**Kick-off: electronic key box**

Holiday-let hosts, carers and small firms leave spare keys outdoors for people who arrive alone. We will make them a small battery-powered lock box for keys, with a code keypad and a shackle. It hangs from a door knob or fence, or is fixed to a wall with 4 mm screws and the shackle taken out.

**Targets**
- Body at most 130 mm high, 105 wide and 55 deep; at most 1 kg with cells.
- A clear space for keys, 80 × 55 × 15 mm, behind the shut door.
- Shackle opening at least 35 mm wide and 42 high. The bar is at most 10 mm thick and must not scratch a door.
- The shackle comes out only with the door open, by one finger, with at most 15 N.
- Locked, the shackle holds a steady 1,000 N and the door 100 N at its free edge. A hammer blow on the case opens neither.
- After the right code, the door moves out far enough to take hold of, even with the box on its back. It opens at least 80°.
- Pushing the door shut locks it, even with flat cells.
- Cells from any shop last a year at five openings a day.
- With flat cells, a power bank on a USB Type-C cable opens the box from outside. The socket mouth is 8.34 × 2.56 mm and the cable's plug body 12.35 × 6.5 mm.
- Outdoors, −10 to 50 °C, IP65.

We plan 50,000 a year at a middle price: cost counts, but not at the price of a box that feels weak.

We mould plastics, press sheet, machine and assemble in house. Our regular suppliers turn, forge, extrude, cast, sinter, coil springs, mould rubber, cut laminates, populate boards, heat-treat, plate and paint.

## Design

## What the loads come down to

1,000 N on the shackle is 500 N a leg. 100 N at the door's free edge goes almost wholly into the bolt, which sits there; pulled low down, the same 100 N can land on one hinge pin. These forces are modest. The harder demands are a bolt that yields when the door is pushed shut but not when the box is hit, and finding room for keys, cells and a drive in 55 mm of depth.

## Cells and drive ride in the door

Three AAA cells give 4.5 V. I estimate 40 µA asleep, or 350 mAh a year. 1,825 openings at 0.15 A for 4 s add 304 mAh. That is about 650 of some 1,000 mAh.

Cells below the key space would need 80 mm for keys, 36 for cells and 25 for the shackle's lock: 141 mm against 130. Stacked beside the keys they fit, but their leads must then cross the hinge to the keypad. So everything electrical goes in the door, with cells in the lower half and the drive above. The price is depth: 17.5 mm remain for keys.

## A bolt that yields to the door but not to a hammer

The bolt stands 2.7 mm behind a keeper in the body. Its 30° bevel lets the keeper push it down on closing, so nothing may block it. Its spring alone (1.7 N on 6.6 g) would let go at about 26 g of shock. A lever with a weight on its far side therefore balances it: locked, 5.8 g × 6.2 mm = 36 g·mm against 6.6 g × 5.3 mm = 35.

A gear motor turns a single-start worm, which rocks a toothed sector through 22°. The sector's finger draws the bolt down 3.6 mm at most. The notch is taller than the finger, so the bolt can sink without turning the gears. The stroke takes 22/360 × 72 = 4.4 turns, or 1.8 s at 150 rpm unloaded.

On spent cells I estimate 10 N·mm at stall. With friction of 0.15, 10/(3 × tan 13.3°) × 18/10 gives about 25 N at the bolt, before pivot friction; the estimated need is 15 N. A magnet in the sector and a Hall sensor let the motor brake before the worm wedges against a stop.

## One plunger for two jobs

A sprung plunger pushes the door out 7.5 mm with 4.4 to 2.0 N. At 79 mm from the hinge, that leaves 160 N·mm at the end of its travel, against an estimated 135 from the door's weight with the box on its back. While the door is shut, the plunger's foot stands 0.1 mm beside the shackle latch and blocks it.

## Both shackle legs in one plate

The shackle must come right out for wall use, which rules out a captive leg. One sliding plate has a hole for each leg, and its edges stand 1.15 mm in ring grooves. The groove's 4.6 mm neck carries 500/16.6 = 30 MPa, and the plate's edge about 500/7 = 71 MPa. Solid pads in the body back the plate.

The latch spring gives 5.7 N, rising to 10.8 N over the 1.9 mm of travel. A PVC sleeve brings the 7 mm bar to 9 mm and protects the door.

## Hinge pins that cannot be driven in

Each headed pin is pressed in from outside until its head seats in a sinking, with 0.1 mm round it. With the door open, the pins can be levered out from inside.

## Rain and the keypad

One silicone mat forms twelve keys, and its rim seals against the door. A gasket closes the controller's space between board and cover. Foam behind the door's flange leads rain round the bolt and drive, and slots drain what gets in. The Type-C socket faces down under the keypad, behind a tethered plug.

## Options weighed

| Choice | Taken | Alternative | Why it loses |
|---|---|---|---|
| Cells and drive | in the door | in the body | too tall, or leads cross the hinge |
| Actuator | motor and worm | solenoid | pulls least at the start of its stroke, where seal and keys already load the bolt |
| Knock safety | balanced bolt | blocked bolt | cannot latch without power |
| Shackle | two free legs | one captive leg | cannot be removed |
| Keys | one mat | separate caps and switches | twelve leak paths |
| Shell | zinc | ABS | easier to pry or cut |

## Materials and processes at 50,000 a year

| Pieces | Material and process | What it asks of the shape |
|---|---|---|
| Body, door | zinc, die cast, drilled, powder-coated | walls about 2 mm, draft, cheeks cored from behind |
| Back plate | DC01, 1.5 mm, stamped, powder-coated | drawn collars for the threads |
| Hold-down plate | galvanised DX51D, 1 mm, stamped | round corners |
| Shackle | 42CrMo4, bent, milled, hardened, zinc-plated | one bend radius; grooves cut before hardening |
| Shackle latch | C45, 2 mm, stamped, bent, hardened, zinc-plated | holes and webs wider than the sheet |
| Sleeve | PVC tube | one even wall |
| Bolt, balance lever | sintered stainless steel | straight outlines; the bolt's bevel is ground |
| Hinge pins | stainless 304, cold headed, knurled | cone under the head |
| Springs | stainless 304, coiled | clear of solid |
| Battery contacts | spring steel, 0.2 mm, stamped, folded, nickel-plated | 0.8 mm bend radius |
| Drive case, inner cover, battery lid | ABS, moulded | draft; windows over the catches |
| Plunger, sector, button; worm | acetal; PA6, moulded | a slide for the worm's bore |
| Key mat, gasket, socket plug; hole plugs | silicone; EPDM, moulded | thin webs, oversize grips |
| Circuit board | FR4, etched, populated, varnished | gold key pads |

Bought in: the N20 gear motor, cells, Type-C socket, dowels, magnet, foam strip, carbon pills and screws.

## Order of assembly

1. Lay latch, button, latch spring, plunger and door spring into the body from behind. Screw on the back plate from inside, press in the hole plugs, then insert the sleeved shackle.
2. Into the door go the socket plug's strap, mat and board, then the drive case, bolt, dowels, balance lever, spring, motor and sector, held by one plate.
3. Fit contacts and gasket to the inner cover, connect the leads and screw it on. Add cells, lid and foam. Trying the lock teaches the controller its end points.
4. Offer up the door and press in the hinge pins.

## Check against the targets

| Target | Verdict |
|---|---|
| Body size | met: 115 × 95 × 47.5 mm over keys and rear plugs, against 130 × 105 × 55 |
| 1 kg | estimated 0.9 kg; to be weighed |
| Key space | **missed**: 87 × 60 × 17.5 mm wall to wall, but latch, plunger and screw lugs leave a clear block only 56 mm high at 55 wide, and hole plugs and screw heads leave it 14.4 mm deep, or 12.9 on a wall, where screw heads some 3 mm high take the plugs' place. Hook the back plate's foot into the sill instead of screwing it, which leaves 74 mm, and make the body 7 mm higher and 3 mm deeper (122 × 50.5 mm); its weight has to be worked out again |
| Shackle size | met: opening 39.6 × 47.1 mm against 35 × 42, bar 9 mm against 10, sleeved |
| Release by finger, door open only | the plunger blocks the latch while the door is shut; spring 10.8 N at most, friction to be tested |
| 1,000 N on shackle | 71 MPa at the latch's edge; to be tested |
| 100 N on door | keeper lip about 13 MPa, hinge pin 66 MPa; to be tested |
| Hammer blow | to be tested |
| Door moves out, opens 80° | 90° met; push-out on its back to be tested |
| Locks without power | the sprung bevel needs none, but the coated door has only a few tenths of a millimetre to spare beyond the point where the bolt snaps out; to be tested. **Missed** if the cells die, or the power bank's cable is pulled, while the motor holds the bolt down: a capacitor on the board, charged before the motor starts, must then drive the sector back; its size, for the 5.3 mm between board and battery bay, and its leakage have to be worked out |
| A year on one set | estimated; to be tested |
| Type-C rescue | plug body fits, but stands only 0.4 mm off the door's face, too little for the closure's 0.5 mm tether; the tether therefore lies in a groove 0.5 mm deep, which a tongue on the closure's flap fills when shut; opening to be tested |
| Wall screws | met: four 4.5 mm holes for 4 mm screws |
| −10 to 50 °C | to be tested |
| IP65 | **missed** for the whole box: key space and drive are drained, not sealed. Keypad and electronics to be tested. Sealing the rest takes gaskets past the hinge, round the shackle's legs and round the back plate. Would the buyer accept IP65 for keypad and electronics alone? |
| Middle price | not costed; pieces, tools and assembly at 50,000 a year have to be priced before release |

Some weak spots stay open. When the motor brakes, the bolt has sunk an estimated 3.0 mm where 2.7 frees the door, and the pieces can scatter by nearly 0.3; this is the tightest chain in the box. A longer finger on the sector, with a deeper notch for it in the bolt, must add stroke, within the bolt's 4 mm of travel, and the force at the bolt be worked out again. The sounder has no opening to the weather and is muffled; if a trial outdoors shows that it isn't heard, it must be a louder one. The casting is thick over each hinge pin, and the lower lip of each pin's sinking thins to a wedge at the round corner: trial castings must be cut open there to look for pores, and a smaller corner radius at the body's foot must thicken the lip.

## Short of room for keys, and a bolt that can stay down

The model that follows has none of the changes asked for in the table or for the weak spots. Its release waits for them, for the tests still open there, and for the buyer's answer on IP65.

design.py (build123d, millimetres) builds the pieces and their assembly, and ends with product, the parts list, where each made piece names the folder of its shop programs. Its other words: bodies: what moves as one, the first standing still; joins: how the copies of a body hold; joints: a tree, each at 0 in the pose drawn; after: joints that move first; holds_by: the pair that keeps a setting, or hand, or load; stops: copies that meet at the end of a range; couples: gears, screws, belts and cables; followers: pushed along until they touch; springs: their two ends; cables: drawn only; order: each copy with the way it comes from, and how far; show: about six seconds of the product at work; stands: false if it is held, hung or bolted down; mounted: what a wall, door or bench holds; comes_out: pulls right out; in_place: wound, tied or threaded where it sits; limbs: a latch, tab or flap that bends as part of its piece; carries: the load of its use; yearly: how many are made in a year; spec: the ratings, loads, sizes and flows of such a product. Part 1 of 2:

FILE: design.py
from math import acos, asin, cos, degrees, pi, radians, sin, tan
from types import SimpleNamespace

from build123d import *

# The box is drawn lying on its back: x across, y from foot to shackle, z from back plate to keypad.

# Waisted outlines: hollow sides, an arched top, a straight base, round corners
BODY = dict(waist=44.4, waist_y=52, side_r=270, top=115, crown_r=220, head_r=19.5, foot_r=14, base=0)
RIM = dict(waist=35.8, waist_y=34, side_r=620, top=103.8, crown_r=200, head_r=18.5, foot_r=4, base=0)
OPENING = dict(waist=33.3, waist_y=34, side_r=620, top=101.3, crown_r=200, head_r=16, foot_r=1, base=-8)
PANEL = dict(waist=26.6, waist_y=30, side_r=1500, top=88, crown_r=70, head_r=5, foot_r=5, base=12)
DRAFT, CORE_DRAFT, RIB_DRAFT, PANEL_DRAFT = 1, 1.5, 0.7, 5

# Body
FACE_Z, PANEL_Z = 37.5, 45  # depths of door face and panel
SHOULDER = [(24.5, 0), (26.5, 0.05), (28.5, 0.17), (30.5, 0.32), (32.5, 0.48), (34.5, 0.64), (36, 0.77), (37, 0.89), (FACE_Z, 1)]  # z, share of the way to the rim
WALL, INNER_WALL, HOLLOW_Z = 2.2, 2, 31.5  # the cheeks are cored from behind
LEDGE, LEDGE_Z, GAP = 2.5, 35, 0.5  # ledge behind the door's flange
LANDING, SETBACK, DOOR_SEAL = (13, 45), 1.7, (2, 3)  # the flange lands between these heights; above, a foam strip seals it, also with the bolt's play taken up
LANDING_RELIEF = 0.25  # the landing lies behind the shut flange, so that the coated door can go past where the bolt snaps out
FOOT_RELIEF = 2  # below the landing, the flange swings in over the ledge
CEILING_Y, BULKHEAD_Z, SILL_Y = 90, 16.8, 3.05  # key room
BACK_T, LUG_Z, LUG_R = 1.5, 6.2, 5  # back plate and its lugs
BACK_SCREWS = [(x, y) for x in (-24.5, 24.5) for y in (16, 84)]  # all clear of the open door
BACK_THREAD, BACK_COLLAR = 3, (4.5, 1.3)  # M3, tapped in collars drawn from the back plate
WALL_HOLE, WALL_HOLES = 4.5, [(x, y) for x in (-24, 24) for y in (26, 74)]  # for 4 mm wall screws, each beside a back screw

# Shackle and its latch
BAR, SLEEVE, LEG_X, BOW_Y = 7, 9, 24.3, 142.3
LEG_Z, TIP_Y, TIP_D, TIP_ANGLE, SLEEVE_Y = 11, 92.3, 3.8, 30, 112.6
BORE, BORE_DRAFT, MOUTH_CHAMFER, SEAT_Y, WEEP = 7.4, 0.5, 0.6, 99, 2  # bores, and the slit that drains each seat
NECK, GROOVE_W, SLEEVE_BORE = 4.6, 3, 6.95  # ring groove in each leg, and the sleeve's grip
LATCH_Y, LATCH_T, LATCH_HALF, LATCH_Z = 105.2, 2, 32, (1.8, 17.2)
LATCH_SHIFT, LATCH_TRAVEL, LATCH_SLOT = 1.35, 1.9, 1.1  # offset when locked, travel
TAB_HALF, TAB_Z, TAB_R, TAB_END, RELIEF, TANG = 7, 3.2, 3, 77.5, (11.5, 9.6), (3, 2.4)  # the latch's tab
RIB_X, RIB_W, SEAT, LATCH_PLAY, LATCH_SPRING_Y = 13, 2.8, 6, 0.25, 97.2  # ribs round the latch
BUTTON_Y, BUTTON_D, BUTTON_H, BUTTON_FLANGE = 83.5, 6, 12, 1.3
LATCH_SPRING = dict(wire=0.6, outer=5, active_coils=5, free_length=9.5, fitted_length=RIB_X - TAB_HALF + LATCH_SHIFT)

# Plunger: it pushes the unlocked door out, and while the door is shut its foot stands in the way of the latch's tab
PLUNGER_D, NOSE_D, PLUNGER_BORE, PLUNGER_BOSS = 8, 6.2, 4, 11.4
PLUNGER_Y, PLUNGER_Z, KICK = 85, 2, 7.5
DOOR_SPRING = dict(wire=0.4, outer=3.6, active_coils=22, free_length=30, fitted_length=16)

# Hinge
HINGE_Y, HINGE_Z, SWING = 6, 22.5, 90
HEEL_HALF, KNUCKLE_X, HEEL_RIB, LIP_Y = 30.8, 24.5, (11, 13.5), 3.15
PIN_D, PIN_L, PIN_EDGE, KNURL, PIN_HOLE, EYE = 3.9, 13, 0.3, (4.1, 4), 4, 4.2  # pins, with the crests of the knurl that bites in the cheeks
PIN_HEAD, SINK, PIN_SEAT, DRILL_POINT = (6.8, 3.5), 7, 35.5, 118  # the head seats in a sinking in the cheek, so that the pin can't be driven in
PIN_PAD = 5  # the pad round each pin runs out to the outer wall, so that the sinking is blind
SINK_CORE, PAD_POCKET = 6, (2.5, 9, 7)  # a cast lead for the sinking, and a pocket behind the flange (from, to, depth), keep the pad thin

# Door and keypad
DOOR_WALL, PANEL_WALL, PANEL_R = 2, 2, 3
TRAY_Z, TRAY_Y, TRAY_WALL, TRAY_R = 21, 9.5, 2.3, 5  # rim on the door's back
KEY_PITCH, KEY_MID, KEY_D, KEY_HOLE, KEY_PROUD = (14.8, 12.5), 51, 7.2, 7.7, 1.9
KEYS = [(KEY_PITCH[0] * i, KEY_MID + KEY_PITCH[1] * j) for j in (1.5, 0.5, -0.5, -1.5) for i in (-1, 0, 1)]
MAT, MAT_T, MAT_RIM, SQUEEZE, COLLAR, VENT = (45, 52), 1, 1.3, 0.6, 5.3, (1.5, 0.4)
KEY_TRAVEL, WEB_R, WEB_T, PILL = 1.3, 5.2, 0.5, (4, 0.5)
BOARD_Z, BOARD_T, BOARD_HALF, BOARD_INSET, BOARD_Y = 39.5, 1.6, 22.9, 3.3, 14.4  # front face of the board
MAT_SCREWS = [(side * KEY_PITCH[0] / 2, KEY_MID + KEY_PITCH[1]) for side in (-1, 1)]  # between the keys, so that the board stays flat
BOARD_SCREWS = [(-18.5, 20), (18.5, 20), (-11, 80.6), (11, 80.6), *MAT_SCREWS]
COVER_SCREWS = [(-25.2, 15), (25.2, 15), (-22.5, 91.3), (22.5, 91.3), (-26.6, 61), (26.6, 61)]
PLATE_SCREWS = [(-26.6, 81), (26.6, 81)]
BOSS_R, PILOT, PILOT_DRAFT, SCREW_HOLE = 2.6, 1.9, 0.6, 2.4  # cast holes for DIN 7500 M2 screws, 1.9 narrowing to 1.8
BATTERY_HEADER, MOTOR_HEADER, RESET, PINHOLE = (-10.4, 21.5), (-15, 54.7), (7.5, 54.6), 1.5  # the reset key lies under the battery lid
NOTCH_W, NOTCH_Y = 13.2, 13.3  # takes the 12.35 x 6.5 overmould of a USB Type-C plug
SOCKET, MOUTH, TONGUE, SOCKET_Y = (8.94, 3.26, 6.8), (8.34, 2.56), (6.7, 0.7, 1.6), 13.15  # USB Type-C receptacle
STRAP, STRAP_BED, ANCHOR = (3, 0.5, 14.5), (3.4, 0.5), (13, 1.5)  # the plug's tether, its groove in the door's face, and its cross bar

# Bolt and drive
BOLT_W, BOLT_T, BOLT_Z, BOLT_Y, BOLT_L = 12, 6, 24.5, 79.5, 21.9
BEVEL, LAND, BOLT_SLOT, SLOT_X, BOLT_NOTCH, STROKE, PLAY = 60, 0.5, (4.4, 5.2), 1.5, (3.3, 7.4), 4, 0.2
BALANCE, BALANCE_ARM, BALANCE_HUB, BALANCE_NECK = (-10.3, 81.4), 5.7, 2.55, (1.9, 3.5)  # lever that balances the bolt against knocks
WEIGHT_R, WEIGHT_T, WEIGHT_HALF = 12.4, 8, 33.5  # its fan-shaped weight
MODULE, TEETH, SECTOR_TEETH, SECTOR_T, BACKLASH = 0.5, 72, 7, 3.5, 0.08
PIVOT, FINGER, FINGER_R, HUB_R, STOP_R, ROCK = (14.5, 86.5), 10, 1.5, 2.8, 12, 11  # the sector rocks so far each way
MAGNET, MAGNET_R, MAGNET_SEAT = (3, 5), 12.5, 2.2  # a Hall sensor reads it, and the motor is braked short of the sector's stops
SENSOR_ANGLE = 3  # from mid-stroke toward unlocked: the magnet's south pole passes under the sensor, and both ends lie on steep flanks of its field
WORM_D, WORM_L, WORM_HUB, WORM_X, WORM_PLAY = 6, 10, (4.7, 3.4), 6.2, 0.03
MOTOR, GEARBOX, MOTOR_X, MOTOR_TAG, SHAFT, SHAFT_FLAT = (24, 12, 10), 9, 4, 3.5, (3, 10), 1  # N20 gear motor with a D shaft
CASE_WALL, DOWEL, DOWEL_HOLE, PLATE_T = 1.2, (2, 12), 2.1, 1
BOLT_SPRING = dict(wire=0.4, outer=4, active_coils=8, free_length=12, fitted_length=BOLT_SLOT[1] + STROKE)

# Inner cover and battery bay for three AAA cells, 10.5 x 44.5
COVER_T, DRAIN, DRAIN_Y, DRAIN_PITCH, DRAINS = 2, (2.5, 5.2), 14.5, 4.5, 9  # slots for water and the buzzer's sound
SEAL, SEAL_Y, SEAL_RIB = (40, 23), 38.5, (1.3, 3.6)  # rib on the bay's floor, round the controller and the H-bridge
GASKET, SKIRT, BEAD = (3.1, 1.3), 1.5, (1, 0.9)  # the gasket straddles the rib, and the board squeezes its bead 0.5
LEAD_D, LEAD_POSTS = 1, [(22.3, 44), (22.3, 32), (16.5, 24.7), (0, 24.7)]  # the long lead is pressed in between these and the rib
BAY, BAY_Y, BAY_Z, BAY_WALL, BAY_DRAFT = (50.4, 35.8), 37.7, 31.3, 1.3, 0.5
CELL_D, CELL_L, CELL_PITCH, CELL_Z = 10.3, 44.3, 10.7, 26
STRIP, FOLD, FOLD_R, FOLD_Z, LEAF, TAIL, CONTACT_W = 0.2, 162, 0.8, 21.7, (4.5, 5.5), (2.4, 3.1), 8.8  # contacts
CONTACT_GRIP, TOOTH = 0.04, (0.3, 1.5)  # a contact wedges between ribs, and a tooth on each edge bites in
GUARD_X, GUARD, SIGN = 21.2, (1.4, 7, 3), (4, 0.8, 0.3)  # ribs that only a plus nub passes, and polarity signs
LID_T, ARM, BARB, CATCH_Z = 1.3, (8, 1), 0.6, 29

# Sizes that follow from these
INSIDE_Z = FACE_Z - DOOR_WALL
PANEL_INSIDE_Z = PANEL_Z - PANEL_WALL
DOOR_Y = FACE_Z * tan(radians(DRAFT))
HEEL_R = HINGE_Y - DOOR_Y - (LEDGE_Z - HINGE_Z) * tan(radians(DRAFT))
SILL_Z = HINGE_Z - HEEL_R - HINGE_Y * tan(radians(DRAFT))
TRAY_END = (LEDGE_Z - TRAY_Z) * tan(radians(CORE_DRAFT))
TAB_ROOT = TAB_Z + LATCH_T + TAB_R
SINK_SLOPE = 1 / tan(radians(DRILL_POINT / 2))
SINK_X = PIN_SEAT + (SINK - KNURL[0]) / 2 * SINK_SLOPE
PLUNGER_X = LATCH_SHIFT - TAB_HALF - PLUNGER_D / 2 - 0.1
COVER_Z = TRAY_Z - COVER_T
FLOOR_Z = INSIDE_Z - CASE_WALL
PLATE_Z = FLOOR_Z - MOTOR[2]
MOTOR_Y, MOTOR_Z = PIVOT[1] - (MODULE * TEETH + WORM_D) / 2, FLOOR_Z - MOTOR[2] / 2
NOTCH_FOOT = PIVOT[1] + FINGER * sin(radians(ROCK)) - FINGER_R - PLAY
SECTOR_HALF = SECTOR_TEETH * 180 / TEETH
STOP_ANGLE = radians(ROCK + SECTOR_HALF) + asin(DOWEL[0] / 2 / STOP_R)
BOLT_STOP = BOLT_NOTCH[0] / 2 - BOLT_W / 2, NOTCH_FOOT + DOWEL[0] / 2
SECTOR_STOP = PIVOT[0] + STOP_R * sin(STOP_ANGLE), PIVOT[1] - STOP_R * cos(STOP_ANGLE)
DOWELS = [PIVOT, BOLT_STOP, SECTOR_STOP, BALANCE]
BALANCE_ROCK = degrees(asin(STROKE / 2 / BALANCE_ARM))
BALANCE_TIP = BALANCE[0] + BALANCE_ARM * cos(radians(BALANCE_ROCK)), BALANCE[1] + STROKE / 2
LEAD, MOTOR_TURN = pi * MODULE, 2 * ROCK * TEETH
WORM_ROOT = WORM_D - 2.5 * MODULE
GROOVE_ROOT = LEAD / 2 + BACKLASH - 2.5 * MODULE * tan(radians(20))
WORM_START = (PIVOT[0] - WORM_X - radians(ROCK) * MODULE * TEETH / 2 - LEAD / 4) % LEAD
CONTACT_X = BAY[0] / 2 - (BAY_Z - COVER_Z) * tan(radians(BAY_DRAFT))
SOCKET_Z, SEAL_Z = BOARD_Z + SOCKET[1] / 2, BAY_Z + BAY_WALL
CUT, KEEP = Mode.SUBTRACT, Mode.INTERSECT
RIGHT, LEFT, UP, OVER = (0, 90, 0), (0, -90, 0), (-90, 0, 0), (180, 0, 0)
ON_FLOOR = (Align.CENTER, Align.CENTER, Align.MIN)


def level(z):
    return Plane.XY.offset(z)


def span(x0, x1, y0, y1, r=0, mode=Mode.ADD):
    """A rectangle of the open sketch, given by its edges."""
    with Locations(((x0 + x1) / 2, (y0 + y1) / 2)):
        size = abs(x1 - x0), abs(y1 - y0)
        return RectangleRounded(*size, r, mode=mode) if r else Rectangle(*size, mode=mode)


def discs(places, d, mode=Mode.ADD):
    with Locations(*places):
        Circle(d / 2, mode=mode)


def drafted(z0, z1, angle, mode=Mode.ADD):
    """Extrudes the last sketch from z0 to z1; it narrows by the angle on the way."""
    root = Plane((0, 0, 0), z_dir=(0, 0, z1 - z0))
    prisms = extrude(amount=z1 - z0, mode=Mode.PRIVATE).solids()
    add([p.draft(p.faces() - p.faces().filter_by(Plane.XY), root, angle).moved(Pos(0, 0, z0)) for p in prisms], mode=mode)


def outline(shape, inset=0, **changes):
    s = SimpleNamespace(**{**shape, **changes})
    with BuildSketch() as sketch:
        span(-60, 60, s.base + inset, 130)
        discs([(0, s.top - s.crown_r)], 2 * (s.crown_r - inset), KEEP)
        discs([Location((side * (s.waist + s.side_r), s.waist_y), 90) for side in (-1, 1)], 2 * (s.side_r + inset), CUT)
        fillet(sketch.vertices().sort_by(Axis.Y)[-2:], s.head_r - inset)
        fillet(sketch.vertices().sort_by(Axis.Y)[:2], max(s.foot_r - inset, 0.5))
    return sketch.sketch


def tray(inset=0):
    """The outline of the rim on the door's back, at its root."""
    return outline(OPENING, LEDGE + GAP + inset, base=TRAY_Y - LEDGE - GAP, foot_r=TRAY_R + LEDGE + GAP)


def shell(inset=0, sink=0):
    """The body's outer form: a drafted skirt and the shoulder that rolls over to the rim."""
    sections = []
    for z, share in [(0, 0), *SHOULDER]:
        shape = {name: BODY[name] + share * (RIM[name] - BODY[name]) for name in BODY}
        lean = z * tan(radians(DRAFT))
        sections.append(outline(shape, inset + lean * (1 - share), base=lean * share).moved(Pos(0, 0, max(z - sink, 0))).face())
    with BuildPart() as form:
        loft(sections[:2])
        loft(sections[1:])
    return form.part


def key_room(grow=0):
    """The room behind the door, whose ceiling steps down in front of the shackle."""
    with BuildPart() as step:
        with BuildSketch():
            span(-40, 40, CEILING_Y + grow, 120)
        drafted(BULKHEAD_Z - grow, 0, -CORE_DRAFT)
        fillet(step.edges().group_by(Axis.Z)[-1], 3 - grow)
    with BuildPart() as room:
        with BuildSketch():
            add(outline(OPENING, LEDGE - grow))
        drafted(LEDGE_Z, BACK_T, CORE_DRAFT)
        add(step.part, mode=CUT)
    return room.part


def latch_openings():
    """The keeper's pocket, the slot for the latch's tab and the plunger's bore, all cored from behind."""
    with BuildPart() as openings:
        with BuildSketch():
            span(-BOLT_W / 2 - GAP, BOLT_W / 2 + GAP, OPENING["top"] - LEDGE - GAP, BOLT_Y + BOLT_L + GAP)
        drafted(BOLT_Z + BOLT_T + PLAY, BULKHEAD_Z - 4, -3)
        with BuildSketch():
            span(LATCH_SHIFT - LATCH_TRAVEL - TAB_HALF, LATCH_SHIFT + TAB_HALF, TAB_END, CEILING_Y + 3)
        drafted(TAB_Z + LATCH_T + PLAY, 0, -DRAFT)
        for d, z0, z1, angle in ((PLUNGER_D + 0.25, BULKHEAD_Z - INNER_WALL, 0, DRAFT), (NOSE_D + 2 * PLAY, BULKHEAD_Z, BULKHEAD_Z - INNER_WALL, 3)):
            with BuildSketch():
                discs([(PLUNGER_X, PLUNGER_Y)], d)
            drafted(z0, z1, -angle)
    return openings.part


def shackle_bores(up_to=120):
    """Each flares at its mouth, and opens into a tapered recess for the sleeve."""
    floor, step, recess = TIP_Y - 2 * PLAY, SLEEVE_Y - 2 * PLAY, SLEEVE / 2 + 0.3
    mouth = BORE / 2 + (step - floor) * tan(radians(BORE_DRAFT))
    with BuildPart() as bores:
        with BuildSketch(Plane((LEG_X, 0, LEG_Z))):
            Polygon((0, floor), (BORE / 2, floor), (mouth, step - MOUTH_CHAMFER), (mouth + MOUTH_CHAMFER, step), (recess, step),
                    (recess + (up_to - step) * tan(radians(PANEL_DRAFT)), up_to), (0, up_to), align=None)
        revolve(axis=Axis((LEG_X, 0, LEG_Z), (0, 1, 0)))
        mirror(about=Plane.YZ)
    return bores.part


def weeps():
    with BuildPart() as slits:
        with BuildSketch():
            span(LEG_X - WEEP / 2, LEG_X + WEEP / 2, CEILING_Y + INNER_WALL, SEAT_Y + 1)
            mirror(about=Plane.YZ)
        drafted(LEG_Z - 2, LEG_Z - SEAT - 1, -CORE_DRAFT)
    return slits.part


def sink_core(side):
    with BuildPart() as core:
        with BuildSketch():
            Circle(SINK_CORE / 2)
        drafted(0, 13, -CORE_DRAFT)
    return Location((side * SINK_X, HINGE_Y, HINGE_Z), (0, side * 90, 0)) * core.part


def make_body(drilled=True):
    lean = (HOLLOW_Z - LATCH_Z[1]) * tan(radians(RIB_DRAFT))
    over, under = LATCH_Y + LATCH_T + LATCH_PLAY - lean, LATCH_Y - LATCH_PLAY + lean
    roof, rib = BODY["top"] + 3, RIB_X - (HOLLOW_Z - TAB_Z) * tan(radians(RIB_DRAFT))
    ribs = [(LEG_X - SEAT, LEG_X + SEAT, over, roof, 3),  # pad that guides the leg and bears the shackle's pull
            (LEG_X - SEAT, LEG_X + SEAT, CEILING_Y, SEAT_Y, LEG_Z - SEAT),  # seat of the leg's tip
            (rib, rib + RIB_W, CEILING_Y, under, BACK_T),  # carries the latch and seats its spring
            (rib, rib + RIB_W, CEILING_Y, roof, LATCH_Z[1] + PLAY),  # the latch's front guide
            (-1, BOLT_W / 2 + 3, CEILING_Y, roof, BOLT_Z + BOLT_T + PLAY),  # backs the keeper
            (HEEL_HALF, BODY["waist"] + WALL, 0, HINGE_Y + PIN_PAD, HINGE_Z - PIN_PAD)]  # pad for the hinge pin
    with BuildPart() as hollow:
        add(shell(WALL, 1))
        split(bisect_by=level(HOLLOW_Z), keep=Keep.BOTTOM)
        add(key_room(INNER_WALL), mode=CUT)
        for x0, x1, y0, y1, end in ribs:
            with BuildSketch():
                span(x0, x1, y0, y1, 0.6)
                mirror(about=Plane.YZ)
            drafted(HOLLOW_Z, end, RIB_DRAFT, CUT)
    with BuildPart() as room:
        add(key_room())
        with BuildSketch():  # sill
            span(-40, 40, -10, SILL_Y)
        drafted(SILL_Z, 0, -CORE_DRAFT, CUT)
        with BuildSketch():  # lugs; the upper ones run into the ceiling
            for x, y in BACK_SCREWS[2:]:
                span(x - LUG_R, 45, y - LUG_R, y + (3 if y > KEY_MID else 1) * LUG_R, LUG_R - 0.5)
            mirror(about=Plane.YZ)
        drafted(LUG_Z, 0, -2 * CORE_DRAFT, CUT)
        with BuildSketch():  # boss for the plunger
            span(PLUNGER_X - PLUNGER_BOSS / 2, PLUNGER_X + PLUNGER_BOSS / 2, PLUNGER_Y, CEILING_Y + 4)
            discs([(PLUNGER_X, PLUNGER_Y)], PLUNGER_BOSS)
        drafted(BULKHEAD_Z, 0, -CORE_DRAFT, CUT)
    with BuildPart() as body:
        add(shell())
        add([hollow.part, room.part, latch_openings(), shackle_bores(), weeps()], mode=CUT)
        with BuildSketch():  # rebate for the door's flange
            add(outline(OPENING))
        drafted(LEDGE_Z, FACE_Z + 1, -CORE_DRAFT, CUT)
        for y0, y1, depth in ((LANDING[1], 120, SETBACK), (-10, LANDING[0], FOOT_RELIEF), PAD_POCKET, (LANDING[0] - 1, LANDING[1] + 1, LANDING_RELIEF)):
            with BuildSketch():  # the ledge is set back under the seal, at the foot, over the pins' pads, and a little at the landing
                add(outline(OPENING))
                span(-40, 40, y0, y1, mode=KEEP)
            drafted(LEDGE_Z, LEDGE_Z - depth, CORE_DRAFT, CUT)
        with Locations(*[Location((x, y, BACK_T), (180, 0, 0)) for x, y in BACK_SCREWS]):
            CounterBoreHole(BACK_THREAD / 2 + PLAY, BACK_COLLAR[0] / 2 + 0.4, BACK_COLLAR[1] + 0.3, LUG_Z)
        if drilled:
            with Locations((0, HINGE_Y, HINGE_Z)):
                Cylinder(PIN_HOLE / 2, 100, rotation=(0, 90, 0), mode=CUT)
            with Locations(*[Location((side * SINK_X, HINGE_Y, HINGE_Z), (0, side * 90, 0)) for side in (-1, 1)]):
                Cylinder(SINK / 2, 15, align=ON_FLOOR, mode=CUT)
                Cone(SINK / 2, 0, SINK / 2 * SINK_SLOPE, rotation=OVER, align=ON_FLOOR, mode=CUT)
        else:
            add([sink_core(-1), sink_core(1)], mode=CUT)
    return body.part

def make_back_plate():
    with BuildPart() as plate:
        with BuildSketch():
            add(outline(BODY, WALL + 0.3))
            discs(WALL_HOLES, WALL_HOLE, CUT)
        extrude(amount=BACK_T)
        with Locations(*BACK_SCREWS):
            Cylinder(BACK_COLLAR[0] / 2, BACK_T + BACK_COLLAR[1], align=ON_FLOOR)
            Hole(BACK_THREAD / 2)
    return plate.part


def make_hole_plug():
    """The shank is squeezed in the plate's hole, and a bead stands behind it. On a wall, two of the plugs go head first into the empty shackle bores."""
    with BuildPart() as plug:
        Cylinder(WALL_HOLE / 2 + 0.3, BACK_T, align=ON_FLOOR)
        Cone(WALL_HOLE / 2 + 0.5, WALL_HOLE / 2 - 0.1, 0.6, rotation=OVER, align=ON_FLOOR)
        with BuildSketch():
            Circle(BORE / 2 + 0.5)
        drafted(BACK_T, BACK_T + 1.5, 10)
        fillet(plug.edges().sort_by(Axis.Z)[-1], 0.8)
    return plug.part

def bow(outer, inner, leg):
    """A U of round section about the centre of its bend."""
    with BuildPart() as u:
        with BuildSketch(Plane.XZ):
            discs([(LEG_X, 0)], outer)
            if inner:
                discs([(LEG_X, 0)], inner, CUT)
        revolve(axis=Axis.Z, revolution_arc=180)
        extrude(u.faces().filter_by(Plane.XZ), leg, dir=(0, -1, 0))
    return u.part


def make_shackle():
    taper = (BAR - TIP_D) / 2 / tan(radians(TIP_ANGLE))
    with BuildPart() as shackle:
        add(bow(BAR, 0, BOW_Y - TIP_Y - taper))
        with Locations(*[Location((x, TIP_Y - BOW_Y, 0), UP) for x in (-LEG_X, LEG_X)]):
            Cone(TIP_D / 2, BAR / 2, taper, align=ON_FLOOR)
        with BuildSketch(Plane.XZ.offset(BOW_Y - LATCH_Y - LATCH_T / 2)):
            discs([(-LEG_X, 0), (LEG_X, 0)], SLEEVE)
            discs([(-LEG_X, 0), (LEG_X, 0)], NECK, CUT)
        extrude(amount=GROOVE_W / 2, both=True, mode=CUT)
    return shackle.part


def make_sleeve():
    return bow(SLEEVE, SLEEVE_BORE, BOW_Y - SLEEVE_Y)


def latch_plate():
    with BuildSketch() as plate:
        span(-LATCH_HALF, LATCH_HALF, *LATCH_Z)
        span(-RELIEF[0], RELIEF[0], 0, RELIEF[1], mode=CUT)
        span(-TAB_HALF, TAB_HALF, TAB_ROOT, LEG_Z)
        fillet(plate.vertices().filter_by(lambda v: abs(v.Y - TAB_ROOT) > 0.1), LATCH_T / 2)
        with Locations(*[(x + LATCH_SLOT / 2, LEG_Z) for x in (-LEG_X, LEG_X)]):
            SlotCenterToCenter(LATCH_SLOT, BORE, mode=CUT)
    return plate.sketch


def latch_tab():
    with BuildSketch() as tab:
        span(-TAB_HALF, TAB_HALF, TAB_END, LATCH_Y - TAB_R)
        span(-TAB_HALF - TANG[0], 0, LATCH_SPRING_Y - TANG[1] / 2, LATCH_SPRING_Y + TANG[1] / 2)
        fillet(tab.vertices().group_by(Axis.Y)[0] + tab.vertices().group_by(Axis.X)[0], LATCH_T / 2)
        discs([(0, BUTTON_Y)], BUTTON_D, CUT)
    return tab.sketch


def make_shackle_latch():
    """Drawn as it stands when it just clears the legs; the tab is bent down into the key room."""
    with BuildPart() as latch:
        with BuildSketch(Plane.XZ.offset(-LATCH_Y)):
            add(latch_plate())
        extrude(amount=-LATCH_T)
        with BuildSketch(level(TAB_ROOT)):
            span(-TAB_HALF, TAB_HALF, LATCH_Y, LATCH_Y + LATCH_T)
        revolve(axis=Axis((0, LATCH_Y - TAB_R, TAB_ROOT), (-1, 0, 0)), revolution_arc=90)
        with BuildSketch(level(TAB_Z)):
            add(latch_tab())
        extrude(amount=LATCH_T)
    return latch.part


def make_release_button():
    with BuildPart() as button:
        Cylinder(BUTTON_D / 2 + 1.5, BUTTON_FLANGE, align=ON_FLOOR)
        with BuildSketch():
            Circle(BUTTON_D / 2 - 0.1)
        drafted(BUTTON_FLANGE, BUTTON_H, DRAFT)
        fillet(button.edges().sort_by(Axis.Z)[-1], 1.5)
        with BuildSketch():
            Circle(BUTTON_D / 2 - BUTTON_FLANGE)
        drafted(0, BUTTON_H - 1.5, DRAFT, CUT)
    return button.part


def make_plunger():
    """The foot lies on z = 0; the spring goes into the hollow nose."""
    with BuildPart() as plunger:
        for d, end in ((PLUNGER_D, BULKHEAD_Z - INNER_WALL - KICK), (NOSE_D, COVER_Z)):
            with BuildSketch():
                Circle(d / 2)
            drafted(0, end - PLUNGER_Z, BAY_DRAFT)
        fillet(plunger.edges().sort_by(Axis.Z)[-1], 1.5)
        chamfer(plunger.edges().sort_by(Axis.Z)[0], 0.4)
        with BuildSketch():
            Circle(PLUNGER_BORE / 2)
        drafted(0, BACK_T + DOOR_SPRING["fitted_length"] - PLUNGER_Z, BAY_DRAFT, CUT)
    return plunger.part


def make_coil_spring(sizes):
    with BuildPart() as spring:
        Cylinder(sizes["outer"] / 2, sizes["fitted_length"], align=ON_FLOOR)
        Hole(sizes["outer"] / 2 - sizes["wire"])
    return spring.part


def panel_form(inset, z0, z1, break_edge):
    with BuildPart() as form:
        with BuildSketch():
            add(outline(PANEL, inset + (z0 - FACE_Z) * tan(radians(PANEL_DRAFT))))
        drafted(z0, z1, PANEL_DRAFT)
        break_edge(form.edges().group_by(Axis.Z)[-1], PANEL_R - inset)
    return form.part


def bolt_window(length=8):
    with BuildPart() as window:
        with BuildSketch():
            Rectangle(BOLT_W + 2 * PLAY, BOLT_T + 2 * PLAY)
        drafted(0, length, -DRAFT)
    return Location((0, OPENING["top"] - LEDGE - GAP - TRAY_WALL - 1, BOLT_Z + BOLT_T / 2), UP) * window.part


def socket_opening():
    with BuildPart() as opening:
        with BuildSketch():
            span(-SOCKET[0] / 2 - PLAY, SOCKET[0] / 2 + PLAY, NOTCH_Y - 0.1, BOARD_Y + 3)
        drafted(PANEL_INSIDE_Z, INSIDE_Z, -3)
    return opening.part


def make_door(drilled=True):
    with BuildPart() as heel:
        for half, top, end in ((HEEL_HALF, TRAY_Y + 0.3, HINGE_Z - HEEL_R), (HEEL_HALF - 0.8, TRAY_Y + TRAY_R - 1, TRAY_Z)):
            with BuildSketch():
                span(-half, half, DOOR_Y, top)
            drafted(LEDGE_Z, end, DRAFT)
        fillet(heel.edges().filter_by(Axis.X).group_by(Axis.Z)[0].sort_by(Axis.Y)[0], HEEL_R)
        with BuildSketch():  # pockets between knuckles and ribs; with the door open, the pins can be levered out from them
            span(-HEEL_RIB[0], HEEL_RIB[0], LIP_Y, 2 * TRAY_Y)
            for side in (-1, 1):
                span(side * HEEL_RIB[1], side * KNUCKLE_X, LIP_Y, 2 * TRAY_Y)
        drafted(LEDGE_Z, SILL_Z - 1, -DRAFT, CUT)
    with BuildPart() as inside:
        with BuildSketch():
            add(tray(TRAY_END + TRAY_WALL))
        drafted(TRAY_Z, INSIDE_Z, CORE_DRAFT)
        fillet(inside.edges().group_by(Axis.Z)[-1], 0.4)
        add(panel_form(PANEL_WALL, INSIDE_Z, PANEL_INSIDE_Z, chamfer))
        for at, z, ways in zip(COVER_SCREWS + PLATE_SCREWS, [TRAY_Z] * 6 + [PLATE_Z] * 2, ([180, 270], [0, 270], [115], [65], [180], [0], [180], [0])):
            with BuildSketch(), Locations(*[Location(at, way) for way in ways]):  # bosses that run into the rim
                Circle(BOSS_R)
                Rectangle(2 * BOSS_R, 2 * BOSS_R, align=(Align.MIN, Align.CENTER))
            drafted(z, PANEL_Z, -DRAFT, CUT)
        with BuildSketch():
            discs(BOARD_SCREWS, 2 * BOSS_R - 0.4)
        drafted(BOARD_Z, PANEL_Z, -2 * CORE_DRAFT, CUT)
    with BuildPart() as door:
        with BuildSketch():
            add(outline(OPENING, GAP, base=DOOR_Y - GAP))
        drafted(LEDGE_Z, FACE_Z, CORE_DRAFT)
        fillet(door.edges().group_by(Axis.Z)[-1], 0.4)
        add(panel_form(0, FACE_Z, PANEL_Z, fillet))
        fillet(door.faces().filter_by(Plane.XY).sort_by(Axis.Z)[1].inner_wires()[0].edges(), 0.4)
        with BuildSketch():
            add(tray())
        drafted(LEDGE_Z, TRAY_Z, CORE_DRAFT)
        fillet(door.faces().filter_by(Plane.XY).sort_by(Axis.Z)[1].inner_wires()[0].edges(), 0.4)
        add(heel.part)
        add([inside.part, bolt_window(), socket_opening()], mode=CUT)
        with BuildSketch():  # notch for the socket plug
            span(-NOTCH_W / 2 - 0.3, NOTCH_W / 2 + 0.3, 5, NOTCH_Y + 0.1, 1.2)
        drafted(PANEL_Z, FACE_Z, 3, CUT)
        with BuildSketch():  # groove in which the tether lies clear of the cable's plug
            span(-STRAP_BED[0] / 2, STRAP_BED[0] / 2, 0, NOTCH_Y)
        drafted(FACE_Z + 1, FACE_Z - STRAP_BED[1], CORE_DRAFT, CUT)
        with BuildSketch():
            discs(KEYS, KEY_HOLE)
        drafted(PANEL_INSIDE_Z, PANEL_Z, -2, CUT)
        for places, z, depth in ((COVER_SCREWS, TRAY_Z, 5.5), (PLATE_SCREWS, PLATE_Z, 5.5), (BOARD_SCREWS, BOARD_Z, 4.3)):
            with BuildSketch():
                discs(places, PILOT)
            drafted(z, z + depth, PILOT_DRAFT, CUT)
        if drilled:
            with Locations(*[(side * (HEEL_HALF + KNUCKLE_X) / 2, HINGE_Y, HINGE_Z) for side in (-1, 1)]):
                Cylinder(EYE / 2, HEEL_HALF - KNUCKLE_X + 1, rotation=(0, 90, 0), mode=CUT)
    return door.part


def make_door_seal():
    """Stuck behind the flange, over the top and down both sides; it leads rain round the bolt's window and the drive."""
    with BuildPart() as seal:
        with BuildSketch():
            add(outline(OPENING, GAP + 0.1))
            add(outline(OPENING, GAP + 0.1 + DOOR_SEAL[0]), mode=CUT)
            span(-40, 40, -20, LANDING[1] + 5, mode=CUT)
        extrude(amount=-DOOR_SEAL[1])
    return seal.part


def make_dowel():
    with BuildPart() as dowel:
        Cylinder(DOWEL[0] / 2, DOWEL[1], align=ON_FLOOR)
        chamfer(dowel.edges().filter_by(GeomType.CIRCLE), 0.2)
    return dowel.part


def pin_profile():
    r, crest, start, head, top = PIN_D / 2, KNURL[0] / 2, PIN_L - KNURL[1], PIN_HEAD[0] / 2, PIN_L + PIN_HEAD[1]
    return [(0, 0), (r - PIN_EDGE, 0), (r, PIN_EDGE), (r, start - PIN_EDGE), (crest, start), (crest, PIN_L),
            (head, PIN_L + (head - crest) * SINK_SLOPE), (head, top - PIN_EDGE), (head - PIN_EDGE, top), (0, top)]


def make_hinge_pin():
    with BuildPart() as pin:
        with BuildSketch(Plane.XZ):
            Polygon(*pin_profile(), align=None)
        revolve(axis=Axis.Z)
    return pin.part


def make_key_mat():
    """The base lies on z = 0, centred; each key hangs on a conical web."""
    top, foot, r = PANEL_Z + KEY_PROUD - BOARD_Z, KEY_TRAVEL + PILL[1], KEY_D / 2
    with BuildPart() as key:
        with BuildSketch(Plane.XZ) as section:
            with BuildLine():
                Polyline((r - 0.1, top - 0.4), (r, foot + 0.3 + 1.4 * WEB_T), (WEB_R + 0.6, MAT_T), (WEB_R + 0.6, 0), (WEB_R, 0), (WEB_R, MAT_T - 0.2),
                         (r - 0.1, foot + 0.3), (PILL[0] / 2 + 0.3, foot + 0.3), (PILL[0] / 2, foot), (0, foot), (0, top))
                TangentArc((0, top), (r - 0.1, top - 0.4), tangent=(1, 0))
            make_face()
            fillet(section.vertices().sort_by(Axis.Y)[-2], 0.6)
        revolve(axis=Axis.Z)
    places, bosses = [[(x, y - KEY_MID) for x, y in points] for points in (KEYS, MAT_SCREWS)]
    with BuildPart() as mat:
        with BuildSketch():
            RectangleRounded(*MAT, 3)
        extrude(amount=PANEL_INSIDE_Z - BOARD_Z + SQUEEZE)
        with BuildSketch(level(MAT_T)):
            RectangleRounded(MAT[0] - 2 * MAT_RIM, MAT[1] - 2 * MAT_RIM, 3 - MAT_RIM)
            discs(bosses, COLLAR + 2 * MAT_RIM, CUT)  # collars that seal round the bosses
        extrude(amount=top, mode=CUT)
        with Locations(*bosses):
            Hole(COLLAR / 2)
        with Locations(*places):
            Hole(WEB_R)
            add(key.part)
        with BuildSketch():  # channels that let the air pass from key to key
            with GridLocations(KEY_PITCH[0], 0, 3, 1):
                Rectangle(VENT[0], 3 * KEY_PITCH[1])
            with GridLocations(0, 3 * KEY_PITCH[1], 1, 2):
                Rectangle(2 * KEY_PITCH[0], VENT[0])
        extrude(amount=VENT[1], mode=CUT)
    return mat.part


def make_carbon_pill():
    return Cylinder(PILL[0] / 2, PILL[1], align=ON_FLOOR)


def board_outline():
    with BuildSketch() as sketch:
        span(-BOARD_HALF, BOARD_HALF, BOARD_Y, PANEL["top"])
        discs([(0, PANEL["top"] - PANEL["crown_r"])], 2 * (PANEL["crown_r"] - BOARD_INSET), KEEP)
        fillet(sketch.vertices().sort_by(Axis.Y)[-2:], 4)
        fillet(sketch.vertices().sort_by(Axis.Y)[:2], 6)
    return sketch.sketch


def make_board():
    with BuildPart() as board:
        with BuildSketch():
            add(board_outline())
            discs(BOARD_SCREWS, 2.5, CUT)
        extrude(amount=BOARD_T)
    return board.part


def make_socket():
    with BuildPart() as socket:
        with BuildSketch():
            SlotOverall(*SOCKET[:2])
        extrude(amount=SOCKET[2])
        with BuildSketch():
            SlotOverall(*MOUTH)
        extrude(amount=6.2, mode=CUT)
        with BuildSketch(level(TONGUE[2])):
            Rectangle(*TONGUE[:2])
        extrude(amount=4.6)
    return socket.part


def make_socket_plug():
    """The spigot grips in the Type-C mouth, at z = 0; the flap is pressed on the door round the socket. The strap slides out until its bar catches inside the door."""
    root, face = SOCKET_Z - FACE_Z + 0.3, 0.35
    with BuildPart() as plug:
        with BuildSketch(level(-1.2)):
            span(0.5 - NOTCH_W / 2, NOTCH_W / 2 - 0.5, SOCKET_Z - PANEL_Z + 1.3, root, 0.8)
        extrude(amount=1.2 + face)
        fillet(plug.edges().group_by(Axis.Z)[0], 0.5)
        with BuildSketch(level(-0.6)):  # tongue that fills the tether's groove
            span(-STRAP_BED[0] / 2, STRAP_BED[0] / 2, root - 1, root + STRAP_BED[1])
        extrude(amount=0.6 + face)
        with BuildSketch(level(face - STRAP[1])):
            span(-STRAP[0] / 2, STRAP[0] / 2, root - 1, root + STRAP[2])
        extrude(amount=STRAP[1])
        with BuildSketch(level(face - STRAP[1])):
            span(-ANCHOR[0] / 2, ANCHOR[0] / 2, root + STRAP[2], root + STRAP[2] + ANCHOR[1], 0.5)
        extrude(amount=ANCHOR[1])
        with BuildSketch():
            SlotOverall(SOCKET[0] + 0.6, SOCKET[1] + 0.6)
        extrude(amount=1, mode=CUT)
        with BuildSketch():
            SlotOverall(MOUTH[0] + 0.35, MOUTH[1] + 0.35)
        extrude(amount=4.5)
        with BuildSketch(level(TONGUE[2] - PLAY)):
            Rectangle(TONGUE[0] + PLAY, TONGUE[1] + 0.1)
        extrude(amount=4.5, mode=CUT)
    return plug.part


def make_bolt(bevelled=True):
    """The tail lies on y = 0."""
    with BuildPart() as bolt:
        with BuildSketch() as blank:
            span(-BOLT_W / 2, BOLT_W / 2, 0, BOLT_L)
            with Locations((SLOT_X, 0)):
                Rectangle(BOLT_SLOT[0], 2 * BOLT_SLOT[1], mode=CUT)
            with Locations((-BOLT_W / 2, BALANCE_TIP[1] - BOLT_Y)):  # for the balance lever
                Rectangle(2 * BOLT_NOTCH[0], 2 * (FINGER_R + PLAY), mode=CUT)
            for side in (-1, 1):
                span(side * (BOLT_W / 2 - BOLT_NOTCH[0]), side * BOLT_W, NOTCH_FOOT - BOLT_Y, NOTCH_FOOT - BOLT_Y + BOLT_NOTCH[1], mode=CUT)
            fillet(blank.vertices(), 0.3)
        extrude(amount=BOLT_T)
        if bevelled:
            split(bisect_by=Plane((0, BOLT_L, BOLT_T - LAND), z_dir=(0, -sin(radians(BEVEL)), cos(radians(BEVEL)))))
    return bolt.part


def make_balance_lever():
    """Drawn as it stands when locked. The weight's moment about the pivot equals the bolt's, so that a knock on the box moves neither."""
    reach, half = 2 * WEIGHT_R, 2 * WEIGHT_R * tan(radians(WEIGHT_HALF))
    with BuildPart() as lever:
        with BuildSketch() as weight:
            Circle(WEIGHT_R)
            Polygon((0, 0), (-reach, half), (-reach, -half), align=None, mode=KEEP)
            Circle(BALANCE_HUB)
            fillet(weight.vertices().filter_by(lambda v: abs(v.Y) > 0.1), 1)
        extrude(amount=WEIGHT_T)
        with BuildSketch(Plane.XY.rotated((0, 0, BALANCE_ROCK))):
            span(0, BALANCE_ARM, -BALANCE_NECK[0] / 2, BALANCE_NECK[0] / 2)
            discs([(BALANCE_ARM, 0)], 2 * FINGER_R)
        extrude(amount=BALANCE_NECK[1])
        Hole(DOWEL_HOLE / 2)
    return lever.part


def polar(r, angle):
    """A point of the sector, by its angle from the middle tooth."""
    return r * sin(radians(angle)), -r * cos(radians(angle))


def make_sector():
    pitch_r = MODULE * TEETH / 2
    radii = pitch_r - 1.25 * MODULE, pitch_r, pitch_r + MODULE
    involute = [degrees(tan(a) - a) for a in (acos(pitch_r * cos(radians(20)) / r) for r in radii)]
    halves = [degrees((LEAD / 2 - BACKLASH) / 2 / pitch_r) + involute[1] - i for i in involute]
    with BuildSketch() as tooth:
        with BuildLine():
            flanks = [ThreePointArc(*[polar(r, side * a) for r, a in zip(radii, halves)]) for side in (-1, 1)]
            Line(flanks[0] @ 1, flanks[1] @ 1)
            Polyline(flanks[0] @ 0, polar(radii[0] - 1, 0), flanks[1] @ 0)
        make_face()
    with BuildPart() as sector:
        with BuildSketch():
            with BuildLine():
                rim = ThreePointArc(*[polar(radii[0], a) for a in (-SECTOR_HALF, 0, SECTOR_HALF)])
                Polyline(rim @ 0, (0, 0), rim @ 1)
            make_face()
            with PolarLocations(0, SECTOR_TEETH, 180 / TEETH - SECTOR_HALF, 2 * SECTOR_HALF):
                add(tooth.sketch)
            span(-HUB_R + 0.4, HUB_R - 0.4, -9, 0)
            Polygon((0, HUB_R - 0.5), (-FINGER, 0.9), (-FINGER, -0.9), (0, 0.5 - HUB_R), align=None)
            discs([(-FINGER, 0)], 2 * FINGER_R)
            Circle(HUB_R)
        extrude(amount=SECTOR_T / 2, both=True)
        with BuildSketch():
            Circle(HUB_R - 0.3)
        drafted(-SECTOR_T / 2, PLATE_Z + PLAY - MOTOR_Z, DRAFT)
        Hole(DOWEL[0] / 2 + 0.1)
        with Locations((0, -MAGNET_R, SECTOR_T / 2)):
            Hole(MAGNET[0] / 2 - 0.045, MAGNET_SEAT)
    return sector.part


def make_magnet():
    return Cylinder(MAGNET[0] / 2, MAGNET[1], align=ON_FLOOR)

def worm_bore():
    """A sliding fit on the D shaft, whose end bears on the step; the flat carries the torque."""
    with BuildPart() as bore:
        with BuildSketch():
            Circle(SHAFT[0] / 2 + WORM_PLAY)
            span(SHAFT_FLAT + WORM_PLAY, SHAFT[0], -SHAFT[0], SHAFT[0], mode=CUT)
        extrude(amount=MOTOR_X + SHAFT[1] - WORM_X)
        with BuildSketch():
            Circle(SHAFT_FLAT)
        drafted(0, WORM_HUB[1] + WORM_L, BAY_DRAFT)
    return bore.part


def make_worm():
    root, flank = WORM_ROOT / 2, 1.2 * tan(radians(20))
    with BuildPart() as groove:
        with BuildSketch(Plane.XZ):
            Polygon((root, -GROOVE_ROOT / 2), (root + 1.2, -GROOVE_ROOT / 2 - flank), (root + 1.2, GROOVE_ROOT / 2 + flank), (root, GROOVE_ROOT / 2), align=None)
        with BuildLine():
            Helix(LEAD, LEAD, WORM_D / 2)
        sweep(is_frenet=True)
    with BuildPart() as worm:
        with Locations((0, 0, WORM_HUB[1])):
            Cylinder(WORM_D / 2 + MODULE, WORM_L, align=ON_FLOOR)
        for turn in range(10):
            add(groove.part.moved(Pos(0, 0, WORM_START + turn * LEAD)), mode=CUT)
        Cylinder(WORM_HUB[0] / 2, WORM_HUB[1], align=ON_FLOOR)
        add(worm_bore(), mode=CUT)
    return worm.part


def make_motor():
    """The front face lies on z = 0, with two solder tags at the back."""
    with BuildPart() as motor:
        with BuildSketch():
            Circle(MOTOR[1] / 2)
            Rectangle(MOTOR[2], MOTOR[1], mode=KEEP)
        extrude(amount=-MOTOR[0])
        with BuildSketch():
            Rectangle(MOTOR[2], MOTOR[1])
        extrude(amount=-GEARBOX)
        Cylinder(2, 0.7, align=ON_FLOOR)
        with Locations((0, -MOTOR_TAG, -MOTOR[0]), (0, MOTOR_TAG, -MOTOR[0])):
            Box(1.5, 0.3, 4)
        Hole(SHAFT[0] / 2 + 0.02, GEARBOX / 2)
    return motor.part

def make_motor_shaft():
    with BuildPart() as shaft:
        with BuildSketch(level(-GEARBOX / 2)):
            Circle(SHAFT[0] / 2)
        extrude(amount=GEARBOX / 2 + SHAFT[1])
        with BuildSketch(level(2)):
            span(SHAFT_FLAT, SHAFT[0], -SHAFT[0], SHAFT[0])
        extrude(amount=SHAFT[1], mode=CUT)
    return shaft.part


def make_drive_case():
    x0, x1 = MOTOR_X - MOTOR[0] - 0.1, MOTOR_X + 0.1
    y0, y1 = MOTOR_Y - MOTOR[1] / 2 - 0.1, MOTOR_Y + MOTOR[1] / 2 + 0.1
    guide, seat, top, w = BOLT_W / 2 + PLAY, BOLT_Y - STROKE, PIVOT[1] + 4.5, CASE_WALL + 0.1
    worm_end = WORM_X + WORM_HUB[1] + WORM_L + PLAY
    post = ROCK + SECTOR_HALF + degrees(asin(w / STOP_R))
    with BuildPart() as case:
        with BuildSketch(level(INSIDE_Z)) as floor:
            span(x0 - w - 0.5, 23, y0 - w - 0.3, 80)
            span(-26.5, 26.5, 75, 87)
            span(0, 26.5, 72, 80)
            span(-9, 18, 80, top)
            fillet(floor.vertices(), 1)
            discs(PLATE_SCREWS, 2 * BOSS_R + 0.6, CUT)
        extrude(amount=-CASE_WALL)
        with BuildSketch():
            span(x0 - w, x1 + w, y0 - w, y1 + w)  # motor pocket, open for shaft and tags
            span(x0, x1, y0, y1, mode=CUT)
            span(x0 - 2, x0, MOTOR_Y - MOTOR_TAG - 1, MOTOR_Y + MOTOR_TAG + 1, mode=CUT)
            span(x1, x1 + 2, MOTOR_Y - 2.2, MOTOR_Y + 2.2, mode=CUT)
            span(-guide - w, guide + w, seat - w, top - 0.5)  # bolt guide and spring seat
            span(-guide, guide, seat, top, mode=CUT)
            span(0, 10, BOLT_Y + 2, top, mode=CUT)
            discs([Vector(PIVOT) + polar(STOP_R, -post)], 2 * w)  # the sector's last stop when locked
            span(worm_end, worm_end + w, MOTOR_Y - 4, MOTOR_Y + 2)  # keeps the worm on its shaft
            span(worm_end, 23, MOTOR_Y - 1, MOTOR_Y)
        drafted(FLOOR_Z, PLATE_Z, BAY_DRAFT)
        with BuildSketch():  # the balance lever reaches over the guide
            span(-guide - 2 * w, 0, BALANCE[1] - 3.5, BALANCE[1] + 3.5)
        drafted(BOLT_Z + BALANCE_NECK[1] + 0.3, PLATE_Z, -DRAFT, CUT)
        with BuildSketch():
            discs([BALANCE], 6)
        drafted(FLOOR_Z, BOLT_Z + WEIGHT_T + 0.1, BAY_DRAFT)
        with BuildSketch():  # rails under the bolt, seats of the dowels
            for x, end in ((BOLT_STOP[0], top - 0.5), (SLOT_X, top - 0.5), (-BOLT_STOP[0], BOLT_Y + 2)):
                span(x - w / 2, x + w / 2, seat - 0.5, end)
            discs([BOLT_STOP], 4.6)
        drafted(FLOOR_Z, BOLT_Z + BOLT_T + 0.1, BAY_DRAFT)
        with BuildSketch():
            discs([PIVOT, SECTOR_STOP], 5)
        drafted(FLOOR_Z, MOTOR_Z + SECTOR_T / 2 + 0.1, BAY_DRAFT)
        with BuildSketch(level(FLOOR_Z)):  # blind, so that each dowel is shut in between case and cover
            discs(DOWELS, DOWEL_HOLE)
        extrude(amount=-MOTOR[2], mode=CUT)
    return case.part


def make_hold_down_plate():
    ear_x, ear_y = PLATE_SCREWS[1]
    with BuildPart() as plate:
        with BuildSketch() as blank:
            span(-17.5, 17.5, MOTOR_Y - 7, PIVOT[1] + 4.5)
            span(0, SECTOR_STOP[0] + 3.5, SECTOR_STOP[1] - 4.5, ear_y)
            span(-ear_x - 2.4, ear_x + 2.4, ear_y - 4, ear_y + 4)
            fillet(blank.vertices(), 1.5)
            discs(PLATE_SCREWS, SCREW_HOLE, CUT)
            discs(DOWELS, DOWEL_HOLE, CUT)
        extrude(amount=PLATE_T)
    return plate.part


def seal_ring(width):
    with BuildSketch() as ring, Locations((0, SEAL_Y)):
        for grow, mode in ((width, Mode.ADD), (-width, CUT)):
            RectangleRounded(SEAL[0] + grow, SEAL[1] + grow, 3 + grow / 2, mode=mode)
    return ring.sketch


def make_gasket():
    """The rib's crest lies on z = 0; the skirts grip its flanks."""
    with BuildPart() as gasket:
        with BuildSketch(level(-SKIRT)):
            add(seal_ring(GASKET[0]))
        extrude(amount=SKIRT + GASKET[1])
        with BuildSketch():
            add(seal_ring(SEAL_RIB[0] - 0.3))
        extrude(amount=-SKIRT, mode=CUT)
        with BuildSketch(level(GASKET[1])):
            add(seal_ring(BEAD[0]))
        extrude(amount=BEAD[1])
    return gasket.part


def bay_form(grow, z):
    with BuildPart() as form:
        with BuildSketch(), Locations((0, BAY_Y)):
            RectangleRounded(BAY[0] + 2 * grow, BAY[1] + 2 * grow, 0.5 + grow)
        drafted(COVER_Z, z, BAY_DRAFT)
    return form.part


def bay_windows():
    """Openings for the lid's barbs, the terminals' tails and the reset key, cored from the board's side."""
    with BuildPart() as windows:
        for side in (-1, 1):
            with BuildSketch():
                span(-ARM[0] / 2 - 0.5, ARM[0] / 2 + 0.5, BAY_Y + side * (BAY[1] / 2 - 0.2), BAY_Y + side * (BAY[1] / 2 + 3))
            drafted(CATCH_Z, BAY_Z + 2, -3)
            with BuildSketch(), Locations((side * (CONTACT_X - 0.6), BAY_Y + side * CELL_PITCH)):
                Rectangle(1.2, TAIL[0] + 0.2)
            drafted(BAY_Z, BAY_Z + 2, -3)
        with BuildSketch():
            discs([RESET], PINHOLE)
        drafted(BAY_Z, BAY_Z + 2, -3)
    return windows.part


def make_inner_cover():
    slot = CONTACT_W / 2 - CONTACT_GRIP
    edge = CELL_PITCH + slot
    with BuildPart() as cover:
        with BuildSketch(level(COVER_Z)):
            add(tray(TRAY_END))
            discs(COVER_SCREWS, SCREW_HOLE, CUT)
            with Locations((0, DRAIN_Y)), GridLocations(DRAIN_PITCH, 0, DRAINS, 1):
                RectangleRounded(*DRAIN, 0.8, mode=CUT)
        extrude(amount=COVER_T)
        add(bay_form(BAY_WALL, SEAL_Z))
        add(bay_form(0, BAY_Z), mode=CUT)
        with BuildSketch():
            add(seal_ring(SEAL_RIB[0]))
        drafted(SEAL_Z, SEAL_Z + SEAL_RIB[1], BAY_DRAFT)
        with BuildSketch():
            discs(LEAD_POSTS, 1.4)
        drafted(SEAL_Z, SEAL_Z + 1.8, DRAFT)
        for row, plus in ((-1, -1), (0, 1), (1, -1)):
            y = BAY_Y + row * CELL_PITCH
            with BuildSketch():
                span(plus * GUARD_X, plus * (GUARD_X + GUARD[0]), y - GUARD[1] / 2, y + GUARD[1] / 2)
            drafted(BAY_Z, BAY_Z - GUARD[2], DRAFT)
            with BuildSketch(level(BAY_Z)):
                with Locations((-15, y), (15, y)):
                    Rectangle(SIGN[0], SIGN[1])
                with Locations((plus * 15, y)):
                    Rectangle(SIGN[1], SIGN[0])
            extrude(amount=SIGN[2], mode=CUT)
        with BuildSketch(), Locations((0, BAY_Y)):  # ribs that hold the contacts' edges and carry the lid
            for side in (-1, 1):
                for y0, y1 in ((edge, BAY[1] / 2 + 0.5), (-edge, -BAY[1] / 2 - 0.5), (slot, CELL_PITCH - slot)):
                    lip = 0.8 if y1 > y0 else -0.8
                    span(side * (CONTACT_X - 1), side * (CONTACT_X + 0.5), side * y0, side * y1)
                    span(side * (CONTACT_X - 1.6), side * (CONTACT_X - 0.4), side * (y0 - lip), side * (y1 + lip * (abs(y1) < edge)))
                for x in (-12, 12):
                    span(x - 0.6, x + 0.6, side * (1.5 * CELL_PITCH), side * (BAY[1] / 2 + 0.5))
        drafted(BAY_Z, COVER_Z + LID_T, BAY_DRAFT)
        with BuildSketch(), Locations((0, BAY_Y - CELL_PITCH / 2), (0, BAY_Y + CELL_PITCH / 2)):
            Rectangle(30, 1.2)
        drafted(BAY_Z, BAY_Z - 2.5, DRAFT)
        with BuildSketch():  # studs that keep the dowels in
            discs(DOWELS, DOWEL[0] + 0.6)
        drafted(TRAY_Z, FLOOR_Z - DOWEL[1] - 1.5 * PLAY, CORE_DRAFT)
        add(bay_windows(), mode=CUT)
    return cover.part


def contact_plate(cells, tail, leaf_end):
    half = (CONTACT_W + (cells - 1) * CELL_PITCH) / 2
    with BuildSketch() as plate:
        span(-half, half, FOLD_Z + 1, BAY_Z)
        with GridLocations(CELL_PITCH, 0, cells, 1):
            span(-LEAF[0] / 2, LEAF[0] / 2, leaf_end, CELL_Z)
        if tail:
            span(-TAIL[0] / 2, TAIL[0] / 2, CELL_Z, BAY_Z + TAIL[1])
        fillet(plate.vertices().filter_by_position(Axis.Y, FOLD_Z + 0.5, 2 * BAY_Z), 0.3)
        for side in (-1, 1):
            tooth = [(side * half, CELL_Z), (side * (half + TOOTH[0]), CELL_Z), (side * half, CELL_Z + TOOTH[1])]
            Polygon(*tooth[::side], align=None)
    return plate.sketch


def make_contact(cells, tail):
    """The plate stands on x = 0 and y = 0 is its middle; one folded leaf faces each cell."""
    fold = Axis((STRIP + FOLD_R, 0, FOLD_Z), (0, -1, 0))
    with BuildPart() as leaf:
        with BuildSketch(level(FOLD_Z)) as root:
            span(0, STRIP, -LEAF[0] / 2, LEAF[0] / 2)
        revolve(axis=fold, revolution_arc=FOLD)
        extrude(root.sketch.face().rotate(fold, FOLD), -LEAF[1])
    with BuildPart() as contact:
        with BuildSketch(Plane.YZ):
            add(contact_plate(cells, tail, FOLD_Z))
        extrude(amount=STRIP)
        with GridLocations(0, CELL_PITCH, 1, cells):
            add(leaf.part)
    return contact.part


def make_terminal():
    return make_contact(1, True)


def make_bridge():
    return make_contact(2, False)
